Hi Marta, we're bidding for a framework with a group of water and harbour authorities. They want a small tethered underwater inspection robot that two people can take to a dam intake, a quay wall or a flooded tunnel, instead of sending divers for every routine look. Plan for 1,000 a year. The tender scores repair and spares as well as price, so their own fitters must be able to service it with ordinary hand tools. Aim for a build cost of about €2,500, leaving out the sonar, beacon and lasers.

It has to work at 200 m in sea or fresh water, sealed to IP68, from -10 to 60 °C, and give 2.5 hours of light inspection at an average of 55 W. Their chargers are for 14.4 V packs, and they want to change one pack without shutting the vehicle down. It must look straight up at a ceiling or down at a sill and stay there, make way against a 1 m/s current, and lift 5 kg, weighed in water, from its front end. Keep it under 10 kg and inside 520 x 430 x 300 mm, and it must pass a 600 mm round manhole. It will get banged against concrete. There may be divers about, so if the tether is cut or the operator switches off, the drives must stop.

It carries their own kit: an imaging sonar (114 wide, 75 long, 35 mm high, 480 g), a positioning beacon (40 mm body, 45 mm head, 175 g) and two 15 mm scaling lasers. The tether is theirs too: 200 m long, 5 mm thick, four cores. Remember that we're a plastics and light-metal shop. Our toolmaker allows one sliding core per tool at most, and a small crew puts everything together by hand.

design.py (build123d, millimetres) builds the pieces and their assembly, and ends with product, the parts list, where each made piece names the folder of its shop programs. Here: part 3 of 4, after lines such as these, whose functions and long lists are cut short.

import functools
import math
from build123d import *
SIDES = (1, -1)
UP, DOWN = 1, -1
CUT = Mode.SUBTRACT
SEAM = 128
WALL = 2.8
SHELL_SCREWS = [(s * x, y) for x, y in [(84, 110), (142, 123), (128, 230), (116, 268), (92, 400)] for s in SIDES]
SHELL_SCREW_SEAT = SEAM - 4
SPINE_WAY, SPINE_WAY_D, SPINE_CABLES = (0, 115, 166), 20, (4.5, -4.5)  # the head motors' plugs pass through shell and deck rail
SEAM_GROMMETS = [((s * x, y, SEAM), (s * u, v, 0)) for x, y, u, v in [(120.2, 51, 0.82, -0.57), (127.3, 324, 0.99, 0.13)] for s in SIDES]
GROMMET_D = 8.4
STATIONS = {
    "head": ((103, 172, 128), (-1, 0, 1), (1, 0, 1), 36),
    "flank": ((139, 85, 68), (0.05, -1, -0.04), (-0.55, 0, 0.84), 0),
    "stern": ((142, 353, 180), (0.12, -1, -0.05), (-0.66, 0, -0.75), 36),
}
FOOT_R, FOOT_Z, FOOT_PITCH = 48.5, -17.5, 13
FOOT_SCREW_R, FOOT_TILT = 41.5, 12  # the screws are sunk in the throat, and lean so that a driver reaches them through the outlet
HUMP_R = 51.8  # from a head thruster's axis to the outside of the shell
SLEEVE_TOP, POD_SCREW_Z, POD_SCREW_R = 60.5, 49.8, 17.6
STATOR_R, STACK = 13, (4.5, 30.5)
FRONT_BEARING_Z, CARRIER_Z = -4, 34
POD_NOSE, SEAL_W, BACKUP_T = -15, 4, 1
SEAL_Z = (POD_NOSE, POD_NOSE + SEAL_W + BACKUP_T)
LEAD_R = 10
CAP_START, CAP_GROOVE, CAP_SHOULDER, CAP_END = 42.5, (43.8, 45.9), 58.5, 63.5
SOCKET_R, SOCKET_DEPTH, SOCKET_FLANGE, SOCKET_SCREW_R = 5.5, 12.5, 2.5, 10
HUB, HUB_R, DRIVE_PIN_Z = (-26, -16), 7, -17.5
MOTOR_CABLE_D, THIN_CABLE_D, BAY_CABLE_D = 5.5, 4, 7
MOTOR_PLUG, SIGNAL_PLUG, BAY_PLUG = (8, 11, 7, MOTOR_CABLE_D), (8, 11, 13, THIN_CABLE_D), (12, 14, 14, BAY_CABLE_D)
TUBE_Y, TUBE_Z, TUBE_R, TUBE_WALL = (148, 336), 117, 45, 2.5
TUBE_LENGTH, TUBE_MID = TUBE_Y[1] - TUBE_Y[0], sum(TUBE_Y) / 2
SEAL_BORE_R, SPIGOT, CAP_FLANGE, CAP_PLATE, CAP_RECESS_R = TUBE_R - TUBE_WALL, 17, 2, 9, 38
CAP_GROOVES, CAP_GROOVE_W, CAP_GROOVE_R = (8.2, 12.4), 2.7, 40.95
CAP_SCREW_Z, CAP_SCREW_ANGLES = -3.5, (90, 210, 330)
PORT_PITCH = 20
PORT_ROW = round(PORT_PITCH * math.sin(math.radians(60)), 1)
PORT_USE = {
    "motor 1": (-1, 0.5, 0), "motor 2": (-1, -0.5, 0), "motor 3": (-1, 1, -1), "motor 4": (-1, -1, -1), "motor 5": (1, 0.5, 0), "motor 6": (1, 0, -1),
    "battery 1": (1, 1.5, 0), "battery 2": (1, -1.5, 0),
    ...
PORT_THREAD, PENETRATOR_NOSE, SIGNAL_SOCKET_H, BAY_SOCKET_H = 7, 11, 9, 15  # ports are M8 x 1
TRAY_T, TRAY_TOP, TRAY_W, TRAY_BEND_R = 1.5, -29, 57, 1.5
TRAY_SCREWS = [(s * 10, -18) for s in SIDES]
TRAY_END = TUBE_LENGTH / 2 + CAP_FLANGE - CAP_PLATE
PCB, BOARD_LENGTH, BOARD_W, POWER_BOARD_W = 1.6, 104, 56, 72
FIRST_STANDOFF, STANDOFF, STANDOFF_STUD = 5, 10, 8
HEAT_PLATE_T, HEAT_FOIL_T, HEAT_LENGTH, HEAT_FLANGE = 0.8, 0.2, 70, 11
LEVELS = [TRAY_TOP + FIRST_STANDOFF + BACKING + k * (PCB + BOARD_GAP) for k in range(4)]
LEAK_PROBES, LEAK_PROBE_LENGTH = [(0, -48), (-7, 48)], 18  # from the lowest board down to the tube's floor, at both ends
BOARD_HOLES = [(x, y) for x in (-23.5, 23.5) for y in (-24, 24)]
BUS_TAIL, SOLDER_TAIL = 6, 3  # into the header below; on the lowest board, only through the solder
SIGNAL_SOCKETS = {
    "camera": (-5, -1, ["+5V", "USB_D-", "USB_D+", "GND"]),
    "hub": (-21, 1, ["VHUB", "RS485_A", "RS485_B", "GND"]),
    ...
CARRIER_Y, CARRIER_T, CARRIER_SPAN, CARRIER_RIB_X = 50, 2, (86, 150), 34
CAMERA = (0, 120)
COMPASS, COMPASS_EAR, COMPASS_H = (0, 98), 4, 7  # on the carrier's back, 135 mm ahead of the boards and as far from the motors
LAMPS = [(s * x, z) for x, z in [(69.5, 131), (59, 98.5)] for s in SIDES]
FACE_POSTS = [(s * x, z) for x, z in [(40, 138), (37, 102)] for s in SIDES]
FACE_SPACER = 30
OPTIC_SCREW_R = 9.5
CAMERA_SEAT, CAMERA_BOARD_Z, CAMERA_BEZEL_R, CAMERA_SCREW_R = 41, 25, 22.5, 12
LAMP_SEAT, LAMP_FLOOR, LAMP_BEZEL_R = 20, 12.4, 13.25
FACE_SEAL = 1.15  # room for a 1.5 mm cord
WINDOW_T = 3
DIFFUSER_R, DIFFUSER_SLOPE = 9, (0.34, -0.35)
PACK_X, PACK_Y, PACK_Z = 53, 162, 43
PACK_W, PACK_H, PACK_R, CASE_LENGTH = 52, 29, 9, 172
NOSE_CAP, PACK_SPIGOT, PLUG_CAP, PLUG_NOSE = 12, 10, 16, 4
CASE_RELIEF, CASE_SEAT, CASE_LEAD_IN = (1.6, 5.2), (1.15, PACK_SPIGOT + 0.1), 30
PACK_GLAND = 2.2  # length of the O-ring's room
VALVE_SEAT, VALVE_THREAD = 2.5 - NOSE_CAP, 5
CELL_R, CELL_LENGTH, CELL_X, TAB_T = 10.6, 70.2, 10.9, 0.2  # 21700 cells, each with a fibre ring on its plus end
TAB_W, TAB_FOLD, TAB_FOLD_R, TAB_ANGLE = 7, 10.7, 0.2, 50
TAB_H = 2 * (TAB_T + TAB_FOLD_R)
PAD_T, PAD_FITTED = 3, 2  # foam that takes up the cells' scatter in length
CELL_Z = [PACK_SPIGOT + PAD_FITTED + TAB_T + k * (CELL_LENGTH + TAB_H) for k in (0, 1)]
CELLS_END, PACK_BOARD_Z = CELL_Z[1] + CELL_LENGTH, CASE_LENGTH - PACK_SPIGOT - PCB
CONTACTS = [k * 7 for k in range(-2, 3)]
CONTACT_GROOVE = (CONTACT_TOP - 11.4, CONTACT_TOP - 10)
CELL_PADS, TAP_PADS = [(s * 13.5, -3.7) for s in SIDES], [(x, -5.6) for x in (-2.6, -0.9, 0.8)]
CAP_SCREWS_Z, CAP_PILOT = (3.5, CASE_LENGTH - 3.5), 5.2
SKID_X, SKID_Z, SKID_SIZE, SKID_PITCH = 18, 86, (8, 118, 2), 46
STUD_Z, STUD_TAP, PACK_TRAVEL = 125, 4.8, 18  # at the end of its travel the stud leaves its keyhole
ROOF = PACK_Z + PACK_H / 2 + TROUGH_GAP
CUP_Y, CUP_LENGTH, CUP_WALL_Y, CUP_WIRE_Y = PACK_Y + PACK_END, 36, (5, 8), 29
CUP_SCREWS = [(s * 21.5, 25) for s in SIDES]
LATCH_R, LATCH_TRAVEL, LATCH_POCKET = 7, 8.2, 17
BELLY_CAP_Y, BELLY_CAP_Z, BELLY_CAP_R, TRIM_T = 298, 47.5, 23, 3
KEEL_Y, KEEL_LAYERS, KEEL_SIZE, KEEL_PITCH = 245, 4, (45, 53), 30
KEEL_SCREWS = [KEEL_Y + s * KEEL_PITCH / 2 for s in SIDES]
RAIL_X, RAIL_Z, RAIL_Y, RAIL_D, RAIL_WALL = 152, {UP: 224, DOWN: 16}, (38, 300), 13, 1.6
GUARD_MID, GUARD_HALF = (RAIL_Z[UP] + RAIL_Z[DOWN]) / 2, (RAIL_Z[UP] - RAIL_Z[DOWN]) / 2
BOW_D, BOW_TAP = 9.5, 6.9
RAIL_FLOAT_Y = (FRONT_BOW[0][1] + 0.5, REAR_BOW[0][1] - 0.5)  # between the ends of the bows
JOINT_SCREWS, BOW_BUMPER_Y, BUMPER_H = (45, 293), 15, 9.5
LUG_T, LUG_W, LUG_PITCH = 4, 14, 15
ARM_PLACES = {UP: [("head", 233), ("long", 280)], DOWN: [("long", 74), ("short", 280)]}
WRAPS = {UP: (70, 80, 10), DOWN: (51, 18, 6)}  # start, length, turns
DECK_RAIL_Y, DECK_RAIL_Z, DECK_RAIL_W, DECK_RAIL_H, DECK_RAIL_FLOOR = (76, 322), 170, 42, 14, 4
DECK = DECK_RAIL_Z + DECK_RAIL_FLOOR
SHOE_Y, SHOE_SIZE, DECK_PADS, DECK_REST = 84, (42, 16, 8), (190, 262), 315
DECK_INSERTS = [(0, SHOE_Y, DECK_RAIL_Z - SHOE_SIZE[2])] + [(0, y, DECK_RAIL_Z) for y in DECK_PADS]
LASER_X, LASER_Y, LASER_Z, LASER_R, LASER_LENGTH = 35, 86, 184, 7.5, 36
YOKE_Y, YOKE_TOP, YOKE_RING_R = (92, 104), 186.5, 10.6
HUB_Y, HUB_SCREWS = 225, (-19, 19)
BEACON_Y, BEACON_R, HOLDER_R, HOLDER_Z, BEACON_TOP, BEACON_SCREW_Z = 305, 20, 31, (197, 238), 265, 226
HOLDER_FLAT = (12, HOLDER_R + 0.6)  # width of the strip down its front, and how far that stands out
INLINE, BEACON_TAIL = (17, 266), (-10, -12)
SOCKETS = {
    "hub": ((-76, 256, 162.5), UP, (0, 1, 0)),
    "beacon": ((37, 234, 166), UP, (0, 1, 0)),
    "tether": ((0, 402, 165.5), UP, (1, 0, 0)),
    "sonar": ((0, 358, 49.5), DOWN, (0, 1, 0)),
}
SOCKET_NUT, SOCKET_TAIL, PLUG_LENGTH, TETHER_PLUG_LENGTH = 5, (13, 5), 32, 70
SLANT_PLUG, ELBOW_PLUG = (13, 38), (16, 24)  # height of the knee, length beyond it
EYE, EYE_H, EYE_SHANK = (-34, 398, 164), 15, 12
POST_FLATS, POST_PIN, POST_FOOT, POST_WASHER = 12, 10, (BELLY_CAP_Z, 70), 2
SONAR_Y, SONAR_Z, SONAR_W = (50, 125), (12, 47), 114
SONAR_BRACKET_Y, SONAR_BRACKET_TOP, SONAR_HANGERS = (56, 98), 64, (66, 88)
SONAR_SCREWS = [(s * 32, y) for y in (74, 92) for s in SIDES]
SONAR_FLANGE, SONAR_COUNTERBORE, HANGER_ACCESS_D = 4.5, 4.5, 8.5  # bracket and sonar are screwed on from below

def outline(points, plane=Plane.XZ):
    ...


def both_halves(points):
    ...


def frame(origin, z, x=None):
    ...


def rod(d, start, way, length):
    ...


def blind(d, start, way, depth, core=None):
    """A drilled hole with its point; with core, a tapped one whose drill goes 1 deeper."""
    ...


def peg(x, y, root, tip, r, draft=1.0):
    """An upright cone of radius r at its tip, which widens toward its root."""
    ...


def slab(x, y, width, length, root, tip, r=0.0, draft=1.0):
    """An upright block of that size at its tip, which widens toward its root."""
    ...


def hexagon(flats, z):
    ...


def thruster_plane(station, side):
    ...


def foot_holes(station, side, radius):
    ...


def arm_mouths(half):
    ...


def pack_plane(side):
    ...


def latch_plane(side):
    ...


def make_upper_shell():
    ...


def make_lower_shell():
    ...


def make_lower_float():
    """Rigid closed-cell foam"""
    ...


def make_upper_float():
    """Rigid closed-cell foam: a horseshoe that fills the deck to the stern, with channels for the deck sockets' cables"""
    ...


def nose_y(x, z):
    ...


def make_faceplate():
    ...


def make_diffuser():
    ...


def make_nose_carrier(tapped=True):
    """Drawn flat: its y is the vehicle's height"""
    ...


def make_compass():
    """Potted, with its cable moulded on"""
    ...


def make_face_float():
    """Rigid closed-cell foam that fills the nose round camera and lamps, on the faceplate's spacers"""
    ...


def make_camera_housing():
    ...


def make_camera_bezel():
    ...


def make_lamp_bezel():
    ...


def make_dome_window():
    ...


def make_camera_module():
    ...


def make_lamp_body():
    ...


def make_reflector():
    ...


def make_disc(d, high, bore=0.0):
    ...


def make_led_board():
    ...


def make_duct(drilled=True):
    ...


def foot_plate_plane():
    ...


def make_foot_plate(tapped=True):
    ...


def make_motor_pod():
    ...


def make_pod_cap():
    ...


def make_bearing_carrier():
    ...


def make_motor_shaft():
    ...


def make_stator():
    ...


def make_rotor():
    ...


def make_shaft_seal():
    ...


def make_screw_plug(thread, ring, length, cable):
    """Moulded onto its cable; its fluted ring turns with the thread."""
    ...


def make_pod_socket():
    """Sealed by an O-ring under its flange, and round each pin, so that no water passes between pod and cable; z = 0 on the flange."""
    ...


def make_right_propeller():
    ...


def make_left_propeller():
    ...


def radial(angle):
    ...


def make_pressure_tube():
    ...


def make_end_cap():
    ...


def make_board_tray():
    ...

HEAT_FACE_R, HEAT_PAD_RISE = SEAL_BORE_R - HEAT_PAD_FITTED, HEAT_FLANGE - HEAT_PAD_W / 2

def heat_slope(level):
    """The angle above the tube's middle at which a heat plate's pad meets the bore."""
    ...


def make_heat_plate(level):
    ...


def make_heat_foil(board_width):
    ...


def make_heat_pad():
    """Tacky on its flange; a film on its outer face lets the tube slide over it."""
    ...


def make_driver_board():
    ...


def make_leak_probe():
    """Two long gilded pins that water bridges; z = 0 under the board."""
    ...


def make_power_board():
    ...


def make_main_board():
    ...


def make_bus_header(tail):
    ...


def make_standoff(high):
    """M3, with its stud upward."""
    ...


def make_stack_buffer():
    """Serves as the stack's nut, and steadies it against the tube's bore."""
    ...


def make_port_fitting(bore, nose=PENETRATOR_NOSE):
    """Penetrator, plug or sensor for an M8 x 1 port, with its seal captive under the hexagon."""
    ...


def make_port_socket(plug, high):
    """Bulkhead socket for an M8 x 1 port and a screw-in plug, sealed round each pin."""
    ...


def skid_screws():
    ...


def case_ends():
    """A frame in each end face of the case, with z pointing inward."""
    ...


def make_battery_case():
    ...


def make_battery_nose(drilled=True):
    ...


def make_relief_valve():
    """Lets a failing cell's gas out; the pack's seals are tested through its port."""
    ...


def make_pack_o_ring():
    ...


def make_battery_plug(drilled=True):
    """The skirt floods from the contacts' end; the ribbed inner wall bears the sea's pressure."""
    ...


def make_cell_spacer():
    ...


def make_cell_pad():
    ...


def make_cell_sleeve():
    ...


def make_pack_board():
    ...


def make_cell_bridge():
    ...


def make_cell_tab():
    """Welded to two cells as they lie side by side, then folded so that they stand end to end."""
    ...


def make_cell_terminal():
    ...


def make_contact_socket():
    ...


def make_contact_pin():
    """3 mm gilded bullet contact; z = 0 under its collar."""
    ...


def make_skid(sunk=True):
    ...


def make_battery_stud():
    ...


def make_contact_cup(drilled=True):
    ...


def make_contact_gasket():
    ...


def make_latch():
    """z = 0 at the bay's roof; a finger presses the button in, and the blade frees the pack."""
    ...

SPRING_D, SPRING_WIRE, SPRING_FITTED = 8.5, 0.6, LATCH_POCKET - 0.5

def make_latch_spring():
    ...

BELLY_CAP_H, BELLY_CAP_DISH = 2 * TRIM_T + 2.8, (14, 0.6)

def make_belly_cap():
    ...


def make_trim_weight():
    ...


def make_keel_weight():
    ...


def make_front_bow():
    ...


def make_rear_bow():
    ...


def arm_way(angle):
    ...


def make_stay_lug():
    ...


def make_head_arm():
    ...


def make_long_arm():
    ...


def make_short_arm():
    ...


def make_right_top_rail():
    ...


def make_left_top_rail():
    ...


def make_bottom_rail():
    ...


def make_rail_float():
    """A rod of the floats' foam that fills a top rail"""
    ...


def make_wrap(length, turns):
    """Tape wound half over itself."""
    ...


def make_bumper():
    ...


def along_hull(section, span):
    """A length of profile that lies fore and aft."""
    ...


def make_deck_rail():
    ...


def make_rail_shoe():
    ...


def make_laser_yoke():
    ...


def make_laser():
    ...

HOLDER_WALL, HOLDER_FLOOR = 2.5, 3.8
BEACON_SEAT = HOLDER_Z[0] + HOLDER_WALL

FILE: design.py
def make_beacon_holder(drilled=True):
    (low, top), w, r = HOLDER_Z, HOLDER_WALL, BEACON_R + 0.1
    x, y = INLINE[0], INLINE[1] - BEACON_Y
    with BuildPart() as holder:
        revolve(outline([
            (2.2, DECK), (9.5, DECK), (10, low), (r + w, low), (r + w + 0.5, top - w), (HOLDER_R - w - 0.2, top - w), (HOLDER_R - w + 0.5, low),
            (HOLDER_R + 0.5, low), (HOLDER_R - 0.2, top - 1), (HOLDER_R - 1.2, top), (r + 0.5, top), (r, low + w), (7.6, low + w), (7.1, DECK + HOLDER_FLOOR), (2.2, DECK + HOLDER_FLOOR),
        ]), Axis.Z)
        add((peg(x, y, low, low + 12, 9.7) + slab(x - 3, y + 9, 3, 9, low, low + 11)) - peg(0, 0, low - 1, top, HOLDER_R - 1.5))
        add(slab(0, 1.2 - HOLDER_FLAT[1], HOLDER_FLAT[0], 2.4, low, top - 1, draft=0.5) - peg(0, 0, low - 1, top, HOLDER_R - 1.5))
        add([slab(s * 3, -(r + HOLDER_R) / 2, 1.4, 8, top - 1, BEACON_SCREW_Z - 4) for s in SIDES])  # the screw clamps through these ribs
        add([peg(x, y, low + 13, low - 1, 7.42, 0.5), slab(x + 8, y, 8, 4, low + 13, low - 1), rod(7, (*BEACON_TAIL, low), (0, 0, 1), w)], mode=CUT)
        if drilled:
            add(rod(3.4, (0, 0, BEACON_SCREW_Z), (0, -1, 0), 40), mode=CUT)
    return holder.part


def make_beacon():
    with BuildPart() as beacon:
        revolve(outline([(0, BEACON_SEAT), (BEACON_R, BEACON_SEAT), (BEACON_R, 239.5), (BEACON_R - 1, 240), (BEACON_R - 1, 241), (22, 244), (22, 246), (0, 246)]), Axis.Z)
        add(rod(4, (0, -BEACON_R - 1, HOLDER_Z[1]), (0, 0, 1), 8), mode=CUT)  # marks its forward side
        add(rod(3, (0, -BEACON_R, BEACON_SCREW_Z), (0, 1, 0), 7), mode=CUT)
    return beacon.part


def make_beacon_transducer():
    with BuildPart() as head:
        add(rod(45, (0, 0, 246), (0, 0, 1), BEACON_TOP - 246))
        fillet(head.edges().sort_by(Axis.Z)[-1], 5)
    return head.part


def make_inline_connector():
    with BuildPart() as connector:
        revolve(outline([(0, 0), (6.5, 0), (7.5, 1), (7.5, 12), (8.2, 12), (8.2, 21), (7.2, 21), (7, 40), (4, 42), (0, 42)]), Axis.Z)
    return connector.part


def sonar_bracket_section():
    low, top = SONAR_Z[1], SONAR_BRACKET_TOP
    with BuildSketch() as section:
        Polygon(*both_halves([(37, low), (37, low + SONAR_FLANGE), (27, low + SONAR_FLANGE), (25, low + 2.5), (15, low + 2.5), (15, top - 4), (21, top - 4), (21, top)]), align=None)
        with Locations(*[(s * 21, top - 5) for s in SIDES]):
            Circle(4.8)
            Circle(3, mode=CUT)
        with Locations((0, (low + 2.5 + top - 4) / 2)):
            RectangleRounded(25, top - low - 6.5, 1.5, mode=CUT)
    return section.sketch


def make_sonar_bracket():
    with BuildPart() as bracket:
        add(along_hull(sonar_bracket_section(), SONAR_BRACKET_Y))
        add([rod(4.5, (0, y, SONAR_BRACKET_TOP), (0, 0, -1), 5) for y in SONAR_HANGERS], mode=CUT)
        add([rod(HANGER_ACCESS_D, (0, y, SONAR_Z[1]), (0, 0, 1), 5) for y in SONAR_HANGERS], mode=CUT)
        add([rod(3, (x, y, SONAR_Z[1]), (0, 0, 1), SONAR_FLANGE) for x, y in SONAR_SCREWS], mode=CUT)
    return bracket.part


def make_sonar():
    (front, back), (low, top) = SONAR_Y, SONAR_Z
    with BuildPart() as sonar:
        for y0, y1, width, high, r in ((front + 16, back, SONAR_W, top - low, 6), (front + 8, front + 16, 104, 31, 7), (front, front + 8, 104, 17, 7)):
            with BuildSketch(Plane((0, y1, low + high / 2), (1, 0, 0), (0, -1, 0))):
                RectangleRounded(width, high, r)
            extrude(amount=y1 - y0)
        fillet(sonar.edges().group_by(Axis.Y)[0] + sonar.edges().group_by(Axis.Y)[-1], 2)
        with BuildSketch(Plane((0, front + 8, low + 23), (1, 0, 0), (0, -1, 0))):
            RectangleRounded(97, 11, 4)
            RectangleRounded(52, 9, 1.5, mode=CUT)
        extrude(amount=-0.6, mode=CUT)  # the face is sunk within a rim
        with BuildSketch(Plane((0, front + 8, low + 23), (1, 0, 0), (0, -1, 0))):
            RectangleRounded(52, 9, 1.5)
        extrude(amount=1)
        heads = [(4, (x, front + 5.8, low + 23)) for x in (-22, 0, 22)] + [(3.4, (s * x, front + 15, z)) for x, z in ((44, top - 1.9), (54.6, low + 18)) for s in SIDES]
        for d, head in heads:
            add(rod(d, head, (0, 1, 0), 1.2))
            extrude(frame(head, (0, 1, 0)) * hexagon(d / 2, 0), 0.9, mode=CUT)
        add(rod(9, (0, back, low + 18), (0, 1, 0), 8))
        add([rod(d, (x, y, low), (0, 0, 1), depth) for x, y in SONAR_SCREWS for d, depth in ((3.4, top - low), (6.5, SONAR_COUNTERBORE))], mode=CUT)
    return sonar.part


def make_bulkhead_socket():
    """M12 x 1, fitted from inside, with its cable moulded on at a right angle; z = 0 outside the shell."""
    with BuildPart() as socket:
        revolve(outline([(0, -WALL - 9.5), (8, -WALL - 9.5), (8, -WALL), (6, -WALL), (6, SOCKET_NUT + 8), (0, SOCKET_NUT + 8)]), Axis.Z)
        add(rod(7, (0, 0, -WALL - SOCKET_TAIL[1]), (1, 0, 0), SOCKET_TAIL[0]))
    return socket.part


def make_plug(knee, beyond_knee=0.0, angle=0.0):
    """M12 cable plug with a fluted locking ring: straight, or bent toward x."""
    with BuildPart() as plug:
        with BuildSketch():
            Circle(7.8)
            with PolarLocations(8.3, 12):
                Circle(1, mode=CUT)
        extrude(amount=9)
        add(rod(12, (0, 0, 0), (0, 0, 1), knee))
        if beyond_knee:
            with Locations((0, 0, knee)):
                Sphere(6.3)
        stem, length = (frame((0, 0, knee), arm_way(90 - angle)), beyond_knee) if beyond_knee else (Plane.XY, knee)
        add(stem * rod(11, (0, 0, 0), (0, 0, 1), length))
        add([stem * rod(13.4, (0, 0, length - z), (0, 0, 1), high) for z, high in ((18, 7), (9, 6))])
        add(rod(12, (0, 0, 0), (0, 0, 1), 8.2), mode=CUT)
    return plug.part


def make_eye_bolt():
    with BuildPart() as bolt:
        revolve(outline([(0, -EYE_SHANK), (2.5, -EYE_SHANK), (2.5, 0), (7, 0), (5, 6), (0, 6)]), Axis.Z)
        with Locations(Plane.YZ.location * Pos(0, EYE_H)):
            Torus(8.5, 2.5)
    return bolt.part


POST_TOP, POST_SHOULDER, POST_TAP = EYE[2] - 0.1, EYE[2] - WALL - POST_WASHER, EYE_SHANK + 1.5
POST_ENDS = {
    UP: [(POST_PIN / 2 - 0.3, POST_TOP), (POST_PIN / 2, POST_TOP - 0.3), (POST_PIN / 2, POST_SHOULDER)],
    DOWN: [(POST_PIN / 2 - 1, POST_FOOT[0]), (POST_PIN / 2, POST_FOOT[0] + 3), (POST_PIN / 2, POST_FOOT[1])],
}


def make_tow_post():
    with BuildPart() as post:
        extrude(hexagon(POST_FLATS, POST_FOOT[1]), POST_SHOULDER - POST_FOOT[1])
        for way, pin in POST_ENDS.items():
            end = pin[0][1]
            revolve(outline([(0, end), *pin, (0, pin[-1][1])]), Axis.Z)
            add(blind(5, (0, 0, end), (0, 0, -way), POST_TAP, 4.2), mode=CUT)
            add(blind(4.2, (0, 0, end), (0, 0, -way), POST_TAP + 2), mode=CUT)
    return post.part


def make_grommet(hole, panel, cables=(0,)):
    r, under = hole / 2, -panel - 0.3
    with BuildPart() as grommet:
        revolve(outline([(0, under - 1.9), (r, under - 1.9), (r + 0.9, under), (r + 0.05, under), (r + 0.05, 0), (r + 1, 0), (r + 0.6, 1.5), (0, 1.5)]), Axis.Z)
        with Locations(*[(x, 0) for x in cables]):
            Hole(MOTOR_CABLE_D / 2)
    return grommet.part


# ================================================================ standard parts
# head diameter and height, as shares of the thread's diameter
HEADS = {"ISO7380": (1.9, 0.55), "ISO7045": (2, 0.8), "TAPPING": (1.9, 0.83), "ISO4762": (1.83, 1), "ISO10642": (2.24, 0.62), "ISO4026": (1, 0)}


@functools.cache
def make_screw(name):
    kind, size = name.split()
    d, length = map(float, size.lstrip("M").split("x"))
    r, head, high = d / 2, HEADS[kind][0] * d / 2, HEADS[kind][1] * d
    tip = [(0.1 * d, -length), (r, 0.8 * d - length)] if kind == "TAPPING" else [(0.38 * d, -length), (r, 0.12 * d - length)]
    top = {
        "ISO10642": [(r, -high), (head, 0)],
        "ISO4026": [(r, 0)],
        "ISO4762": [(r, 0), (head, 0), (head, high)],
    }.get(kind, [(r, 0), (head, 0), (head, 0.3 * high), (0.8 * head, 0.7 * high), (0.5 * head, high)])
    with BuildPart() as screw:
        revolve(outline([(0, -length), *tip, *top, (0, top[-1][1])]), Axis.Z)
        extrude(hexagon(0.6 * d, top[-1][1]), -0.35 * d, mode=CUT)
    return screw.part


def make_nut(d, flats, high, collar=0.0):
    with BuildPart() as nut:
        extrude(hexagon(flats, 0), high)
        if collar:
            add(peg(0, 0, high, high + collar, 0.4 * flats, 15))
        Hole(d / 2)
    return nut.part


def make_insert(d, length):
    r = d / 2
    with BuildPart() as insert:
        revolve(outline([(r, 0), (r + 0.5, 0), (r + 0.5, -length), (r, -length)]), Axis.Z)
    return insert.part


def make_thumb_nut():
    with BuildPart() as nut:
        revolve(outline([(1.5, 0), (3, 0), (3, 3.9), (6, 3.9), (6, 6.9), (1.5, 6.9)]), Axis.Z)
    return nut.part


def make_o_ring(bore, cord):
    with BuildPart() as ring:
        Torus((bore + cord) / 2, cord / 2)
    return ring.part


# ================================================================ places
def at(origin, z=(0, 0, 1), x=None):
    return frame(origin, z, x).location


def optic(place):
    return at((place[0], CARRIER_Y, place[1]), (0, -1, 0), (1, 0, 0))


def port_point(use, out=0.0):
    end, column, row = PORT_USE[use]
    return Vector(column * PORT_PITCH, TUBE_MID + end * (TUBE_LENGTH / 2 + CAP_FLANGE + out), TUBE_Z + row * PORT_ROW)


def port(use):
    return at(port_point(use), (0, PORT_USE[use][0], 0), (0, 0, 1))


def socket_place(use):
    seat, way, tail = SOCKETS[use]
    return at(seat, (0, 0, way), tail)


def plug_plane(use, toward=(1, 0, 0)):
    (x, y, z), way, _ = SOCKETS[use]
    return frame((x, y, z + way * SOCKET_NUT), (0, 0, way), toward)


def guard_place(side, z, flipped):
    return Pos(side * RAIL_X, 0, z) * Rot(0, 180 * flipped, 0)


def arm_places(kind):
    return [at((s * RAIL_X, y, RAIL_Z[half]), (0, 0, -half), (-s, 0, 0)) for half in (UP, DOWN) for name, y in ARM_PLACES[half] if name == kind for s in SIDES]


def on_rail(half, y, d=RAIL_D):
    return [at((s * RAIL_X, y, RAIL_Z[half] + half * d / 2), (0, 0, half)) for s in SIDES]


THRUSTERS = [(station, side) for station in STATIONS for side in SIDES]
# The four lengthwise propellers have like hands on each diagonal, so that their reaction torques can hold roll
HANDS = [-side if station == "flank" else side for station, side in THRUSTERS]
MOTOR_PORTS, BATTERY_PORTS, THIN_PORTS = list(PORT_USE)[:6], list(PORT_USE)[6:8], list(PORT_USE)[8:18]
FLIP = Rot(180, 0, 0)
# All are A4. Those in wet aluminium are set in a sealing thread lock that is safe on PC-ABS, which keeps brine out of their holes; the other machine screws have a locking patch
SCREWS = {
    "Pod screw": "ISO7380 M2.5x8", "Flange screw": "ISO7380 M2.5x6", "Foot screw": "ISO10642 M3x16", "Hump screw": "ISO10642 M3x8",
    "Tube screw": "ISO7380 M3x6", "Tray screw": "ISO7380 M3x5", "Optic screw": "ISO7380 M2.5x6", "Camera screw": "ISO7045 M2x5",
    "Faceplate screw": "TAPPING 2.9x38", "Shell screw": "TAPPING 3.5x16", "Arm screw": "ISO7380 M4x10", "Hanger screw": "ISO7380 M4x10",
    "Bumper screw": "ISO7380 M3x10", "Bow screw": "ISO7380 M3x8", "Joint screw": "ISO7380 M3x8", "Cup screw": "TAPPING 2.9x9.5", "Latch screw": "TAPPING 2.9x9.5",
    "Pack screw": "TAPPING 2.2x6.5", "Keel screw": "ISO7380 M4x20", "Skid screw": "ISO10642 M2x4", "Belly screw": "TAPPING 3.5x16", "Shoe screw": "ISO10642 M4x20",
    "Deck screw": "ISO7380 M4x10", "Yoke screw": "ISO7380 M3x16", "Laser screw": "ISO4026 M3x3", "Cross bolt": "ISO4762 M3x50",
    "Hub screw": "ISO7380 M3x8", "Holder screw": "ISO7380 M4x8", "Beacon screw": "ISO7380 M3x16", "Sonar screw": "ISO4762 M3x35",
    "Compass screw": "ISO7380 M2.5x6", "Post screw": "ISO7380 M5x12",
}


# ================================================================ wiring
# Supply: two 14.4 V packs, each through its protection board (trips at 13.6 A +-2.3 after 47 ms, with a 15 A fuse behind that), five contacts,
#   a 20 A fuse, a shunt and an ideal diode to the main switch. The controller reads both shunts every 5 ms and holds each pack to 9 A,
#   so it sheds load before the second pack can follow a tripped one. A tripped pack resets once the hand controller is switched off.
# Rails: VBAT runs from the switch up the bus header (8 pins each way, 24 A) to both driver boards and the main board;
#   5 V 2 A for camera and video module and 3.3 V for controller, inertial sensor and compass come from the main board,
#   3.3 V for the depth sensor, the leak probes and the pack monitors from the power board.
# Thrusters: head pair and right stern on Driver board-2, flank pair and left stern on Driver board-1; 7 A rated, 12 A peak,
#   each with a slow 8 A fuse and a 3 x 0.75 cable that plugs into its pod. They are sensorless and have no brakes.
# Lamps: 1 A each, the upper pair from the main board, the lower pair from the power board.
# Sonar, beacon and hub (lasers) take VBAT through 1.1 A fuses on the main board. The compass in the nose has an I2C bus of its own.
# Water block: no cable runs through the tube's caps. Each port has solid pins in resin, with a tail of wires on the dry side.
# Heat: motors, lamps and tube are cooled by the sea, and each board through its plate by the tube; in air the controller dims the lamps and runs the motors for 30 s at most.
# Stop: the tether's first pair (pins 2 and 3) carries the modem. Its second (1 and 4, 55 ohms) ends at the hand controller's power switch,
#   and holds the main switch on while PLUGGED is under 0.4 V (130 ohms), which water across the pins can't bring about.
#   Opening that switch, pulling the plug or parting the tether shorts the main switch's gates and cuts VBAT within 3 ms.
#   All six motor drivers also need DRIVES_ON, a line of the bus header. A watchdog on the main board drops it after 0.5 s without a message
#   that has the drives on, so lost data or the hand controller's drives-off switch stops them while VBAT stays on.
#   The line is off at power-up, and once dropped it stays off, even if the data return, until the operator switches the drives on anew.
def harnesses():
    X, Y, Z = Vector(1, 0, 0), Vector(0, 1, 0), Vector(0, 0, 1)

    def xyz(v):
        return [round(c, 2) for c in v]

    def end(on, by, at, out, **more):
        return {"on": on, "by": by, "at": xyz(at), "out": xyz(out), **{k: xyz(v) if k == "row" else v for k, v in more.items()}}

    def hold(by, at, along, **more):
        return {"by": by, "at": xyz(at), "along": xyz(along), **more}

    def handed(side, *way):
        return [[side * p[0], *p[1:]] if isinstance(p, tuple) else p for p in way]

    def cable(kind, d, cores, start="in", stop="far"):
        return {"kind": kind, "d": d, "from": start, "to": stop, "cores": [[net, str(k), str(k), colour, amps] for k, (net, colour, amps) in enumerate(cores, 1)]}

    def fitting(use):
        name, ports = next(pair for pair in (("Motor penetrator", MOTOR_PORTS), ("Bay socket", BATTERY_PORTS), ("Signal socket", THIN_PORTS)) if use in pair[1])
        return f"{name}-{ports.index(use) + 1}"

    def tail(use, board, ref, wires, length, coil=None, first=1, **cover):
        """From a board to a port's dry side; the plug's housing goes on once the wires are through the cap.
        The front cap stands 70 mm or more off the tube while its tails are plugged; one turn of it then coils them, each at its radius."""
        cap, column, row = PORT_USE[use]
        start = math.degrees(math.atan2(row * PORT_ROW, column * PORT_PITCH))
        turn = [radial(start + 60 * k) * coil for k in range(first, 6)] if coil else []
        return {
            "name": f"{use.capitalize()} pigtail", "after": "Stack buffer-1" if cap > 0 else "Pressure tube-1",
            "ends": {
                "board": {"board": board, "ref": ref, "fitted_in_place": True, "keyed": "numbered label"},
                "port": end(fitting(use), "lead", port_point(use, -PORT_THREAD), Y * -cap, row=X, pitch=4.8 / max(len(wires), 3)),
            },
            "runs": [{"via": ["board", length, *[xyz((p.X, TUBE_Y[0] + 27 - 3 * k, TUBE_Z + p.Y)) for k, p in enumerate(turn)], "port"], **cover}],
            "wires": [[net, f"board.{k}", f"port.{k}", size, amps] for k, (net, size, amps) in enumerate(wires, 1)],
        }

    def singly(gauge, cores):
        return [(net, f"{gauge} mm2 {colour} PTFE", amps) for net, colour, amps in cores]

    def port_plug(use):
        k, out = THIN_PORTS.index(use) + 1, SIGNAL_SOCKET_H + SIGNAL_PLUG[2]
        return end(fitting(use), "M8 4", port_point(use, out), Y * PORT_USE[use][0], drawn=f"Signal plug-{k}", keyed="numbered label", after=f"Signal plug-{k}")

    def four_cores(use, amps):
        return list(zip(SIGNAL_SOCKETS[use][2], ("red", "white", "green", "black"), (amps, 0.02, 0.02, amps)))

    def lead(name, start, way, stop, cores, d=THIN_CABLE_D, kind="2x2x0.14 twisted-pair PUR cable", **holds):
        return {"name": name, "ends": {"in": start, "far": stop}, "holds": holds, "runs": [["in", *handed(1, *way), "far"]], "cables": [cable(kind, d, cores)]}

    looms, SCREENED = [], "2x2x0.14 screened twisted-pair PUR cable"
    # From the port to the grommet, and from there to the pod; right-hand side.
    MOTOR_WAYS = {
        "head": ([69, (8, 119, 124), (5, 114.5, 142)], [106, (6, 121, 189), (15, 143, 200), (33, 165, 194)]),
        "flank": ([145, (26, 113, 99), (50, 96, 104), (77, 82, 118), (100, 65, 127)], [130, (135, 36, 125), (142, 12, 111), (143, -8, 91), (143, -5, 70)]),
        "stern": ([100, (14, 364, 113), (32, 372, 106), (55, 360, 115), "float", 60], [155, (146, 324, 128), (160, 306, 128), (163, 278, 131), (162, 257, 146), (156, 261, 169)]),
    }
    # Driver board, its socket, length of the tail and radius of its coil
    MOTOR_TAILS = [(2, "J2", 115, 15), (2, "J3", 115, 15), (1, "J2", 165, 24), (1, "J3", 165, 24), (2, "J4", 32), (1, "J4", 30)]
    grommets = [("Rail grommet-1", (x, SPINE_WAY[1], DECK), Z) for x in SPINE_CABLES] + [(f"Grommet-{k}", *seat) for k, seat in enumerate(SEAM_GROMMETS, 1)]
    for k, ((station, side), (board, ref, *slack), (grommet, seat, out)) in enumerate(zip(THRUSTERS, MOTOR_TAILS, grommets), 1):
        use, plane, (inside, outside) = f"motor {k}", thruster_plane(station, side), MOTOR_WAYS[station]
        if k == 6:
            inside = [110, (5, 365, 101), (26, 374, 104), *inside[3:]]
        cores = [(f"{phase}{int(ref[1]) - 1}", colour, 5.7) for phase, colour in zip("UVW", ("blue", "green", "white"))]
        root = end(fitting(use), "mould", port_point(use, PENETRATOR_NOSE), Y * PORT_USE[use][0])
        pod = end(
            f"Pod socket-{k}", "M8 3", plane.from_local_coords((0, 0, CAP_END + SOCKET_FLANGE + MOTOR_PLUG[2])), plane.z_dir,
            drawn=f"Motor plug-{k}", amps=8, mm2=0.75, keyed="numbered label", after=f"Motor plug-{k}",
        )
        holds = {"grommet": hold(grommet, Vector(seat) - Vector(out) * 2, out, after=grommet)}
        if station == "stern":
            holds["float"] = hold("tape", (side * 72, 342, SEAM - 4.1), (side * 0.7, -0.7, 0), on="Lower float-1")
        looms += [
            tail(use, f"Driver board-{board}", ref, singly(0.75, cores), *slack, cover="twisted"),
            lead(f"Motor {k}", root, handed(side, *inside, "grommet", *outside), pod, cores, MOTOR_CABLE_D, "3x0.75 PUR cable", **holds) | {"after": "@housing"},
            {
                "name": f"Winding {k}", "after": f"Motor stator-{k}",
                "ends": {
                    "socket": end(f"Pod socket-{k}", "solder", plane.from_local_coords((0, 0, CAP_END - SOCKET_DEPTH)), -plane.z_dir, row=plane.y_dir, pitch=2),
                    "motor": end(f"Motor stator-{k}", "lead", plane.from_local_coords((LEAD_R, 0, STACK[1] + 2.6)), plane.z_dir, row=plane.y_dir, pitch=1.6),
                },
                "runs": [["socket", 40, *[xyz(plane.from_local_coords(p)) for p in ((-4.5, 2, 44), (0, 7, 42), (7, 5, 41.5))], "motor"]],
                "wires": [[net, f"socket.{n}", f"motor.{n}", size, amps] for n, (net, size, amps) in enumerate(singly(0.75, cores), 1)],
            },
        ]

    LAMP_TAILS = [("Main board-1", "J8", 200, 29), ("Main board-1", "J9", 200, 29), ("Power board-1", "J5", 225, 33), ("Power board-1", "J6", 225, 33)]
    for k, ((x, z), (board, ref, *slack)) in enumerate(zip(LAMPS, LAMP_TAILS), 1):
        use, cores = f"lamp {k}", [(f"LAMP{k}+", "red", 1), (f"LAMP{k}-", "black", 1)]
        gland = hold(f"Optic penetrator-{k}", (x, CARRIER_Y + 2, z), Y, after=f"@light {k}")
        way = handed(math.copysign(1, x), 95 if z > SEAM else 85, (45, 92, (port_point(use).Z + z) / 2), "gland", LAMP_FLOOR + 1)
        led, renamed = {"board": f"LED board-{k}", "ref": "J1", "out": xyz(Y)}, [(f"{net}>LAMP{net[-1]}", *core) for net, *core in cores]
        looms += [
            tail(use, board, ref, singly(0.14, cores), *slack, cover="twisted"),
            lead(f"Lamp {k}", port_plug(use), way, led, renamed, kind="2x0.14 PUR cable", gland=gland) | {"after": f"LED emitter-{k}"},
        ]
    usb, usb_tail = four_cores("camera", 0.3), tail("camera", "Main board-1", "J2", [], 130, 19.5)
    usb_tail["ends"]["port"] = end(fitting("camera"), "mould", port_point("camera", -PORT_THREAD), Y)
    camera = end("Camera module-1", "JST GH 4", (0, CARRIER_Y - CAMERA_BOARD_Z + 4, CAMERA[1]), Y, row=X, fitted_in_place=True)
    gland = hold("Optic penetrator-5", (0, CARRIER_Y + 2, CAMERA[1]), Y, after="@sensor")
    looms += [
        usb_tail | {"cables": [cable("4x0.05 screened USB cable", 2.4, usb, "board", "port")]},
        lead("Camera", port_plug("camera"), [80, "gland", 19.5], camera, usb, kind="4x0.14 screened USB cable", gland=gland) | {"after": "Camera module-1"},
    ]
    i2c, compass = four_cores("compass", 0.01), end("Compass-1", "mould", (0, CARRIER_Y + CARRIER_T + COMPASS_H, COMPASS[1]), Y)
    looms += [
        tail("compass", "Main board-1", "J7", singly(0.14, i2c), 110, 19.5, 3, cover="twisted"),
        lead("Compass", port_plug("compass"), [68, (0, 92, 106)], compass, i2c, kind="4x0.14 PUR cable") | {"after": "Compass-1"},
    ]

    AMPS = {"hub": 0.2, "beacon": 0.2, "tether": 0.01, "sonar": 0.8}
    # The deck sockets' leads let the upper shell stand 100 mm high while they are plugged into the tube.
    SOCKET_WAYS = {
        "hub": [175, (-25, 375, 136), (-44, 383, 143), (-66, 368, 151), (-76, 335, 153.5)],
        "beacon": [190, (24, 375, 135), (41, 382, 142), (52, 366, 152), (38, 335, 157)],
        "tether": [205, (4, 384, 131), (22, 400, 121), (50, 405, 116), (70, 405, 137), (50, 403, 157)],
        "sonar": [115, (-10, 383, 116), (-6, 403, 88), (0, 390, 61)],
    }
    for k, (use, (seat, way, out)) in enumerate(SOCKETS.items(), 1):
        cores, kind = four_cores(use, AMPS[use]), {"kind": SCREENED} if use in ("tether", "sonar") else {}
        root = end(f"Bulkhead socket-{k}", "mould", Vector(seat) + Vector(out) * SOCKET_TAIL[0] - Z * way * (WALL + SOCKET_TAIL[1]), out)
        looms += [
            tail(use, "Main board-1", f"J{list(SIGNAL_SOCKETS).index(use) + 2}", singly(0.14, cores), 45 if use == "sonar" else 37, cover="twisted"),
            lead(use.capitalize(), port_plug(use), SOCKET_WAYS[use], root, cores, **kind) | {"after": f"Bulkhead socket-{k}"},
        ]
    looms.append({
        "name": "Depth", "after": "Stack buffer-1",
        "ends": {"board": {"board": "Power board-1", "ref": "J4"}, "sensor": end("Depth sensor-1", "lead", port_point("depth", -PORT_THREAD), -Y, row=X, pitch=1)},
        "runs": [["board", 40, "sensor"]],
        "wires": [[net, f"board.{k}", f"sensor.{k}", f"AWG28 {colour} PTFE", 0.01] for k, (net, colour) in enumerate({"+3V3": "red", "SCL": "green", "SDA": "white", "GND": "black"}.items(), 1)],
    })

    for k, side in enumerate(SIDES, 1):
        x, use, pack = side * PACK_X, f"battery {k}", pack_plane(side)
        poles = [(f"PACK{k}", "red", 4.5)] * 2 + [(f"NTC{k}", "yellow", 0.01)] + [(f"RETURN{k}", "black", 4.5)] * 2
        plug_end = port_point(use, BAY_SOCKET_H + BAY_PLUG[2])
        looms.append(tail(use, "Power board-1", f"J{k + 1}", singly(0.75, poles), 32))
        looms.append({
            "name": f"Bay {k}", "after": f"Contact gasket-{k}",
            "ends": {
                "in": end(fitting(use), "M12 5", plug_end, Y, drawn=f"Bay plug-{k}", amps=8, after=f"Bay plug-{k}"),
                # The cup is filled over the jacket's end with polyurethane resin, which isn't drawn
                "far": hold("strip", (x, CUP_Y + CUP_WIRE_Y - 1, ROOF - 7), (0, 0.35, 0.94), on=f"Contact cup-{k}"),
                "pins": end(f"Contact pin-{5 * k - 2}", "solder", (x, CUP_Y + CUP_WALL_Y[1] + 4, PACK_Z), Y, row=X, pitch=CONTACTS[3]),
            },
            "runs": [handed(side, "in", 92, (36, 391, 104), (48, 389, 77), "far"), ["far", 20, "pins"]],
            "wires": [[net, f"far.{n}", f"pins.{n}", f"0.75 mm2 {colour}", amps] for n, (net, colour, amps) in enumerate(poles, 1)],
            "cables": [cable("5x0.75 PUR cable", BAY_CABLE_D, poles)],
        })
        fold = Vector(CELL_X, 0, CELL_Z[1] - TAB_H / 2) - radial(TAB_ANGLE) * (TAB_FOLD + TAB_H / 2)
        taps = [
            ("CELL4", f"Cell terminal-{2 * k - 1}", (*CELL_PADS[0], CELLS_END + TAB_T), "AWG16 red PTFE", 9, 5),
            ("GND", f"Cell terminal-{2 * k}", (*CELL_PADS[1], CELLS_END + TAB_T), "AWG16 black PTFE", 9, 5),
            ("CELL1", f"Cell tab-{2 * k}", (-fold.X, fold.Y, fold.Z), "AWG28 blue PTFE", 0.01, 78.5),
            ("CELL2", f"Cell bridge-{k}", (0, -8.6, CELL_Z[0]), "AWG28 white PTFE", 0.01, 148.5),
            ("CELL3", f"Cell tab-{2 * k - 1}", tuple(fold), "AWG28 yellow PTFE", 0.01, 78.5),
        ]
        loom = {"name": f"Pack {k}", "after": f"Cell terminal-{2 * k}", "ends": {}, "runs": [], "wires": []}
        for n, (net, tab, place, size, amps, length) in enumerate(taps, 6):
            loom["ends"] |= {f"tab{n}": end(tab, "solder", pack.from_local_coords(place), Y), f"pad{n}": {"board": f"Protection board-{k}", "ref": f"J{n}", "out": xyz(-Y), "after": f"@protector {k}"}}
            gutter = [xyz(pack.from_local_coords((*place[:2], z))) for z in (105, 135) if z > place[2]]  # side by side under the cells
            loom["runs"].append([f"tab{n}", length, *gutter, f"pad{n}"])
            loom["wires"].append([net, f"tab{n}.1", f"pad{n}.1", size, amps])
        looms.append(loom)

    def plug(socket, drawn, at, out):
        return end(socket, "M12 4", at, out, drawn=drawn, keyed="colour ring")

    slant, hub_top = arm_way(45), (0, HUB_Y, DECK + 5 + PLUG_LENGTH)
    thin = {"cores": [("LASER+", "red", 0.1), ("LASER-", "black", 0.1)], "d": 2.4, "kind": "2x0.08 cable"}
    looms += [
        lead(
            "Hub lead", plug("Bulkhead socket-1", "Slant plug-1", plug_plane("hub").origin + Z * SLANT_PLUG[0] + slant * SLANT_PLUG[1], slant),
            [76, (-30, 251, 222), (-10, 235, 226)], plug("Expansion hub-1", "Straight plug-1", hub_top, Z), four_cores("hub", AMPS["hub"]),
        ),
        lead(
            "Beacon lead", plug("Bulkhead socket-2", "Straight plug-2", plug_plane("beacon").origin + Z * PLUG_LENGTH, Z),
            [90, (36, 235, 237), (27, 250, 254)], end("Beacon connector-1", "mould", (*INLINE, HOLDER_Z[0] + 42), Z), four_cores("beacon", AMPS["beacon"]),
        ),
        lead(
            "Beacon tail", end("Beacon connector-1", "solder", (*INLINE, HOLDER_Z[0]), -Z, pitch=0.8),
            [62, (8, 274, 180), (-4, 285, 180)], end("Beacon-1", "mould", (BEACON_TAIL[0], BEACON_Y + BEACON_TAIL[1], BEACON_SEAT), -Z), four_cores("beacon", AMPS["beacon"]), 3, "2x2x0.08 twisted-pair PUR cable",
        ),
        lead(
            "Sonar lead", plug("Bulkhead socket-4", "Elbow plug-1", plug_plane("sonar").origin - Z * ELBOW_PLUG[0] - Y * ELBOW_PLUG[1], -Y),
            [204], end("Sonar-1", "mould", (0, SONAR_Y[1] + 8, SONAR_Z[0] + 18), Y), four_cores("sonar", AMPS["sonar"]), kind=SCREENED,
        ),
        lead(
            "Tether cable", plug("Bulkhead socket-3", "Tether plug-1", plug_plane("tether").origin + Z * TETHER_PLUG_LENGTH, Z),
            [238, (-16, 401, 270), (-56, 398, 280), (-94, 394, 247), (-72, 387, 196), "eye", 129, (0, 385, 180), (24, 401, 179)],
            {"by": "open", "at": [32, 460, 168], "out": xyz(-Y)}, four_cores("tether", AMPS["tether"]), 5, "2x2x0.14 yellow twisted-pair cable with aramid braid",
            eye=hold("tape", Vector(EYE) + Z * EYE_H - Y * 13.6, X, on="Tether eye-1"),  # a hitch round the eye; of the 200 m only the first loop is drawn
        ),
        lead(
            "Laser supply", end("Laser driver-1", "mould", (7.6, DECK_RAIL_Y[0] + 15, DECK + 4), Y),
            [114, (14, 105, 178), (16, 125, 177.5)], end("Expansion hub-1", "mould", (8, HUB_Y - 24, DECK + 2.5), -Y), **thin,
        ) | {"after": "Expansion hub-1"},
    ]
    looms += [
        lead(
            f"Laser {k}", end("Laser driver-1", "mould", (s * 6, DECK_RAIL_Y[0] + 11, DECK + 15), Z),
            handed(s, 85, (12, 100, 199), (18, 122, 193), (26, 135, 188)), end(f"Laser-{k}", "mould", (s * LASER_X, LASER_Y + LASER_LENGTH, LASER_Z), Y), **thin,
        )
        for k, s in enumerate(SIDES, 1)
    ]
    return looms


if __name__ == "__main__":
    pods = [thruster_plane(*t).location for t in THRUSTERS]
    rotors = [p * Rot(0, 0, side * STATIONS[station][3]) for p, (station, side) in zip(pods, THRUSTERS)]
    caps = [at((0, y, TUBE_Z), (0, way, 0), (-way, 0, 0)) for y, way in zip(TUBE_Y, (-1, 1))]
    stack = Pos(0, TUBE_MID, TUBE_Z)
    camera, lamps = optic(CAMERA), [optic(place) for place in LAMPS]
    packs = [pack_plane(s).location for s in SIDES]
    cups = [Pos(s * PACK_X, CUP_Y, ROOF) for s in SIDES]
    latches = [latch_plane(s).location for s in SIDES]
    belly = at((0, BELLY_CAP_Y, BELLY_CAP_Z), (0, 0, -1), (1, 0, 0))
    keel = [Pos(0, y, BELLY_CAP_Z) * FLIP for y in KEEL_SCREWS]
    lugs = [at(mouth, (0, 0, half), (0, half, 0)) for half in (UP, DOWN) for mouth in arm_mouths(half)]
    hangers = [Pos(0, y, SONAR_BRACKET_TOP) * FLIP for y in SONAR_HANGERS]
    compass, post_foot = optic(COMPASS) * Pos(0, 0, -CARRIER_T) * FLIP, Pos(*EYE[:2], POST_FOOT[0]) * FLIP
    flanges = [arm_way(90 + s * (heat_slope(level) - 90)) for level in range(4) for s in SIDES]
    bumpers = on_rail(UP, BOW_BUMPER_Y, BOW_D) + on_rail(UP, JOINT_SCREWS[1]) + on_rail(DOWN, JOINT_SCREWS[0]) + on_rail(DOWN, JOINT_SCREWS[1])
    yoke_y = sum(YOKE_Y) / 2

    def each(piece, places, *within):
        return [place * inner * piece for place in places for inner in within or [Location()]]

    def screws(name, places, *within):
        return each(make_screw(SCREWS[name]), places, *within)

    def lift(z):
        return Pos(0, 0, z)

    assembly = Compound(children=[
        make_lower_shell(),  # Lower shell-1
        make_upper_shell(),  # Upper shell-1
        *screws("Shell screw", [Pos(x, y, SHELL_SCREW_SEAT) * FLIP for x, y in SHELL_SCREWS]),  # Shell screw
        make_lower_float(),  # Lower float-1
        make_upper_float(),  # Upper float-1
        *each(make_grommet(GROMMET_D, WALL), [at(p, way) for p, way in SEAM_GROMMETS]),  # Grommet
        Pos(*SPINE_WAY[:2], DECK) * make_grommet(SPINE_WAY_D, DECK_RAIL_FLOOR, SPINE_CABLES),  # Rail grommet-1

        *each(make_duct(), pods),  # Duct
        *each(make_insert(3, 4), [at(*hole) for t in THRUSTERS[:2] for hole in foot_holes(*t, FOOT_R)]),  # Foot insert
        *screws("Hump screw", [at(*hole) for t in THRUSTERS[:2] for hole in foot_holes(*t, HUMP_R)]),  # Hump screw
        *each(make_foot_plate(), pods[2:], foot_plate_plane().location),  # Foot plate
        *screws("Foot screw", [at(head, -way) for t in THRUSTERS[2:] for head, way in foot_holes(*t, FOOT_SCREW_R)]),  # Foot screw
        *each(make_motor_pod(), pods),  # Motor pod
        *each(make_shaft_seal(), pods, *map(lift, SEAL_Z)),  # Shaft seal
        *each(make_disc(14.95, BACKUP_T, 5.3), pods, lift(SEAL_Z[0] + SEAL_W)),  # Back-up ring

        *each(make_disc(13, 5, 8.7), pods, lift(FRONT_BEARING_Z)),  # Front bearing outer ring
        *each(make_disc(8.2, 5, 6), pods, lift(FRONT_BEARING_Z)),  # Front bearing inner ring
        *each(make_disc(13, 4, 8.1), pods, lift(CARRIER_Z)),  # Rear bearing outer ring
        *each(make_disc(7.6, 4, 5), pods, lift(CARRIER_Z)),  # Rear bearing inner ring
        *each(make_stator(), pods),  # Motor stator
        *each(make_rotor(), rotors),  # Motor rotor
        *each(make_motor_shaft(), rotors),  # Motor shaft
        *each(make_bearing_carrier(), pods, lift(CARRIER_Z)),  # Bearing carrier
        *each(make_pod_cap(), pods),  # Pod cap
        *each(make_o_ring(24.5, 1.5), pods, lift(sum(CAP_GROOVE) / 2)),  # Pod O-ring
        *each(make_pod_socket(), pods, lift(CAP_END + SOCKET_FLANGE)),  # Pod socket
        *each(make_screw_plug(*MOTOR_PLUG), pods, lift(CAP_END + SOCKET_FLANGE)),  # Motor plug
        *screws("Flange screw", pods, *[Pos(s * SOCKET_SCREW_R, 0, CAP_END + SOCKET_FLANGE) for s in SIDES]),  # Flange screw
        *screws("Pod screw", pods, *[at((0, s * POD_SCREW_R, POD_SCREW_Z), (0, s, 0)) for s in SIDES]),  # Pod screw
        *each(make_disc(2, 10), rotors, at((-5, 0, DRIVE_PIN_Z), (1, 0, 0))),  # Drive pin
        *each(make_right_propeller(), [r for r, hand in zip(rotors, HANDS) if hand > 0]),  # Right propeller
        *each(make_left_propeller(), [r for r, hand in zip(rotors, HANDS) if hand < 0]),  # Left propeller
        *each(make_nut(4, 7, 3.2, 1.8), rotors, lift(HUB[0]) * FLIP),  # Shaft nut

        at((0, TUBE_MID, TUBE_Z), (0, -1, 0), (1, 0, 0)) * make_pressure_tube(),  # Pressure tube-1
        *each(make_end_cap(), caps),  # End cap
        *each(make_o_ring(81.5, 2), caps, *[lift(-z - CAP_GROOVE_W / 2) for z in CAP_GROOVES]),  # Cap O-ring
        *screws("Tube screw", caps, *[at(radial(a) * TUBE_R + Vector(0, 0, CAP_SCREW_Z), radial(a)) for a in CAP_SCREW_ANGLES]),  # Tube screw
        *each(make_port_fitting(0), map(port, MOTOR_PORTS)),  # Motor penetrator
        *each(make_port_socket(BAY_PLUG, BAY_SOCKET_H), map(port, BATTERY_PORTS)),  # Bay socket
        *each(make_screw_plug(*BAY_PLUG), map(port, BATTERY_PORTS), lift(BAY_SOCKET_H)),  # Bay plug
        *each(make_port_socket(SIGNAL_PLUG, SIGNAL_SOCKET_H), map(port, THIN_PORTS)),  # Signal socket
        *each(make_screw_plug(*SIGNAL_PLUG), map(port, THIN_PORTS), lift(SIGNAL_SOCKET_H)),  # Signal plug
        port("test") * make_port_fitting(0, 6),  # Test plug-1
        port("depth") * make_port_fitting(0, 9),  # Depth sensor-1
        stack * make_board_tray(),  # Board tray-1
        *screws("Tray screw", [stack], *[Pos(x, y, TRAY_TOP - TRAY_T) * FLIP for x, y in BOARD_HOLES], *[at((x, TRAY_END - TRAY_T, z), (0, -1, 0)) for x, z in TRAY_SCREWS]),  # Tray screw
        *each(make_standoff(FIRST_STANDOFF), [stack * Pos(x, y, TRAY_TOP) for x, y in BOARD_HOLES]),  # Short standoff
        *each(make_standoff(STANDOFF), [stack * Pos(x, y, z + PCB) for z in LEVELS[:3] for x, y in BOARD_HOLES]),  # Standoff
        *each(make_stack_buffer(), [stack * Pos(x, y, LEVELS[3] + PCB) for x, y in BOARD_HOLES]),  # Stack buffer
        *each(make_driver_board(), [stack], lift(LEVELS[0]), lift(LEVELS[2])),  # Driver board
        stack * lift(LEVELS[1]) * make_power_board(),  # Power board-1
        stack * lift(LEVELS[3]) * make_main_board(),  # Main board-1
        stack * lift(LEVELS[0] + PCB) * make_bus_header(SOLDER_TAIL),  # Bus socket-1
        *each(make_bus_header(BUS_TAIL), [stack * lift(z + PCB) for z in LEVELS[1:]]),  # Bus header
        *each(make_leak_probe(), [stack * Pos(x, y, LEVELS[0]) for x, y in LEAK_PROBES]),  # Leak probe
        stack * make_heat_plate(0),  # Bottom heat plate-1
        stack * make_heat_plate(1),  # Lower heat plate-1
        stack * make_heat_plate(2),  # Upper heat plate-1
        stack * make_heat_plate(3),  # Top heat plate-1
        *each(make_heat_foil(BOARD_W), [stack * lift(LEVELS[k] - HEAT_FOIL_T) for k in (0, 2, 3)]),  # Heat foil
        stack * lift(LEVELS[1] - HEAT_FOIL_T) * make_heat_foil(POWER_BOARD_W),  # Wide heat foil-1
        *each(make_heat_pad(), [stack * at(way * HEAT_FACE_R, way, (0, 1, 0)) for way in flanges]),  # Gap pad

        make_faceplate(),  # Faceplate-1
        *each(make_diffuser(), [at((x, nose_y(x, z), z), (0, -1, 0), (math.copysign(DIFFUSER_SLOPE[0], x), 0, DIFFUSER_SLOPE[1])) for x, z in LAMPS[2:]]),  # Diffuser
        optic((0, 0)) * lift(-CARRIER_T) * make_nose_carrier(),  # Nose carrier-1
        compass * make_compass(),  # Compass-1
        *screws("Compass screw", [compass * Pos(s * OPTIC_SCREW_R, 0, COMPASS_EAR) for s in SIDES]),  # Compass screw
        optic((0, 0)) * make_face_float(),  # Face float-1
        *each(make_disc(6, FACE_SPACER, 3.2), map(optic, FACE_POSTS)),  # Faceplate spacer
        *screws("Faceplate screw", map(optic, FACE_POSTS), lift(-CARRIER_T) * FLIP),  # Faceplate screw
        *screws("Optic screw", [camera, *lamps], *[Pos(s * OPTIC_SCREW_R, 0, -CARRIER_T) * FLIP for s in SIDES]),  # Optic screw
        *each(make_port_fitting(THIN_CABLE_D), [*lamps, camera], Rot(0, 0, 30) * FLIP),  # Optic penetrator
        camera * make_camera_housing(),  # Camera housing-1
        camera * lift(CAMERA_BOARD_Z) * make_camera_module(),  # Camera module-1
        *screws("Camera screw", [camera * Pos(s * CAMERA_SCREW_R, 0, CAMERA_BOARD_Z + PCB) for s in SIDES]),  # Camera screw
        camera * lift(CAMERA_SEAT - FACE_SEAL / 2) * make_o_ring(33, 1.5),  # Camera O-ring-1
        camera * lift(CAMERA_SEAT) * make_dome_window(),  # Dome window-1
        camera * make_camera_bezel(),  # Camera bezel-1
        *each(make_lamp_body(), lamps),  # Lamp body
        *each(make_led_board(), lamps, lift(LAMP_FLOOR)),  # LED board
        *each(make_disc(10.4, 1.2), lamps, lift(LAMP_FLOOR + PCB)),  # LED emitter
        *each(make_reflector(), lamps, lift(LAMP_FLOOR + PCB)),  # Reflector
        *each(make_o_ring(19, 1.5), lamps, lift(LAMP_SEAT - FACE_SEAL / 2)),  # Lamp O-ring
        *each(make_disc(22.5, WINDOW_T), lamps, lift(LAMP_SEAT)),  # Lamp window
        *each(make_lamp_bezel(), lamps),  # Lamp bezel

        *each(make_battery_case(), packs),  # Battery case
        *each(make_battery_nose(), packs),  # Battery nose
        *each(make_battery_plug(), packs),  # Battery plug
        *each(make_pack_o_ring(), packs, *[end.location * lift(CASE_SEAT[1] - PACK_GLAND / 2) for end in case_ends()]),  # Pack O-ring
        *each(make_relief_valve(), packs, lift(VALVE_SEAT) * FLIP),  # Relief valve
        *screws("Pack screw", packs, *[at((0, -PACK_H / 2, z), (0, -1, 0)) for z in CAP_SCREWS_Z]),  # Pack screw
        *each(make_disc(2 * CELL_R, CELL_LENGTH), packs, *[Pos(s * CELL_X, 0, z) for z in CELL_Z for s in SIDES]),  # Cell
        *each(make_cell_sleeve(), packs, lift(PACK_SPIGOT)),  # Cell sleeve
        *each(make_cell_pad(), packs, lift(PACK_SPIGOT + PAD_FITTED - PAD_T)),  # Cell pad
        *each(make_cell_bridge(), packs, lift(PACK_SPIGOT + PAD_FITTED)),  # Cell bridge
        *each(make_cell_tab(), packs, *[Pos(s * CELL_X, 0, CELL_Z[1] - TAB_H) * Rot(0, 0, s * (TAB_ANGLE - 90) - 90) for s in SIDES]),  # Cell tab
        *each(make_cell_terminal(), packs, *[Pos(s * CELL_X, 0, CELLS_END) for s in SIDES]),  # Cell terminal
        *each(make_cell_spacer(), packs, lift(CELLS_END)),  # Cell spacer
        *each(make_pack_board(), packs, lift(PACK_BOARD_Z)),  # Protection board
        *each(make_contact_socket(), packs, *[Pos(x, 0, PACK_BOARD_Z + PCB) for x in CONTACTS]),  # Contact socket
        *each(make_o_ring(3, 1), packs, *[Pos(x, 0, sum(CONTACT_GROOVE) / 2) for x in CONTACTS]),  # Contact O-ring
        *each(make_skid(), packs, *[at((s * SKID_X, -PACK_H / 2, SKID_Z), (0, -1, 0), (0, 0, 1)) for s in SIDES]),  # Skid
        *screws("Skid screw", packs, *[at(p, (0, -1, 0)) * lift(SKID_SIZE[2]) for p in skid_screws()]),  # Skid screw
        *each(make_battery_stud(), packs, at((0, PACK_H / 2, STUD_Z), (0, 1, 0))),  # Battery stud
        *each(make_contact_cup(), cups),  # Contact cup
        *each(make_contact_pin(), cups, *[at((x, CUP_WALL_Y[1], PACK_Z - ROOF), (0, -1, 0)) for x in CONTACTS]),  # Contact pin
        *each(make_contact_gasket(), cups, at((0, CUP_WALL_Y[0], PACK_Z - ROOF), (0, -1, 0), (1, 0, 0))),  # Contact gasket
        *screws("Cup screw", cups, *[Pos(x, y, WALL) for x, y in CUP_SCREWS]),  # Cup screw
        *each(make_latch(), latches),  # Latch
        *each(make_latch_spring(), latches, lift(LATCH_POCKET - SPRING_FITTED)),  # Latch spring
        *each(make_disc(7, 0.5, 3.2), latches, lift(LATCH_POCKET + WALL)),  # Latch washer
        *screws("Latch screw", latches, lift(LATCH_POCKET + WALL + 0.5)),  # Latch screw
        *each(make_trim_weight(), [belly, belly * lift(TRIM_T)]),  # Trim weight
        belly * make_belly_cap(),  # Belly cap-1
        *screws("Belly screw", [belly * lift(BELLY_CAP_H - BELLY_CAP_DISH[1])]),  # Belly screw
        *each(make_insert(4, 6), keel),  # Keel insert
        *each(make_keel_weight(), [Pos(0, KEEL_Y, BELLY_CAP_Z - (k + 1) * TRIM_T) for k in range(KEEL_LAYERS)]),  # Keel weight
        *screws("Keel screw", keel, lift(KEEL_LAYERS * TRIM_T)),  # Keel screw

        guard_place(1, RAIL_Z[UP], True) * make_right_top_rail(),  # Right top rail-1
        guard_place(-1, RAIL_Z[UP], False) * make_left_top_rail(),  # Left top rail-1
        *each(make_bottom_rail(), [guard_place(s, RAIL_Z[DOWN], s > 0) for s in SIDES]),  # Bottom rail
        *each(make_rail_float(), [at((s * RAIL_X, RAIL_FLOAT_Y[0], RAIL_Z[UP]), (0, 1, 0)) for s in SIDES]),  # Rail float
        *each(make_head_arm(), arm_places("head")),  # Head stay
        *each(make_long_arm(), arm_places("long")),  # Long stay
        *each(make_short_arm(), arm_places("short")),  # Short stay
        *each(make_stay_lug(), lugs),  # Stay lug
        *each(make_insert(4, 6), lugs, Pos(LUG_PITCH, 0)),  # Arm insert
        *screws("Arm screw", lugs, Pos(LUG_PITCH, 0, LUG_T)),  # Arm screw
        *each(make_front_bow(), [guard_place(s, GUARD_MID, s < 0) for s in SIDES]),  # Front bow
        *each(make_rear_bow(), [guard_place(s, GUARD_MID, s < 0) for s in SIDES]),  # Rear bow
        *each(make_bumper(), bumpers),  # Bumper
        *screws("Bow screw", bumpers[:2], lift(3)),  # Bow screw
        *screws("Bumper screw", bumpers[2:], lift(3)),  # Bumper screw
        *screws("Joint screw", on_rail(UP, JOINT_SCREWS[0])),  # Joint screw
        *each(make_wrap(*WRAPS[UP][1:]), [at((s * RAIL_X, WRAPS[UP][0], RAIL_Z[UP]), (0, 1, 0)) for s in SIDES]),  # Top wrap
        *each(make_wrap(*WRAPS[DOWN][1:]), [at((s * RAIL_X, WRAPS[DOWN][0], RAIL_Z[DOWN]), (0, 1, 0)) for s in SIDES]),  # Bottom wrap

        make_deck_rail(),  # Deck rail-1
        Pos(0, SHOE_Y, DECK_RAIL_Z - SHOE_SIZE[2] / 2) * make_rail_shoe(),  # Rail shoe-1
        *each(make_insert(4, 6), map(at, DECK_INSERTS)),  # Deck insert
        *screws("Shoe screw", [Pos(0, SHOE_Y, DECK)]),  # Shoe screw
        *screws("Deck screw", [Pos(0, y, DECK) for y in DECK_PADS]),  # Deck screw
        make_laser_yoke(),  # Laser yoke-1
        *screws("Yoke screw", [Pos(0, yoke_y, YOKE_TOP)]),  # Yoke screw
        *each(make_laser(), [at((s * LASER_X, LASER_Y, LASER_Z), (0, 1, 0)) for s in SIDES]),  # Laser
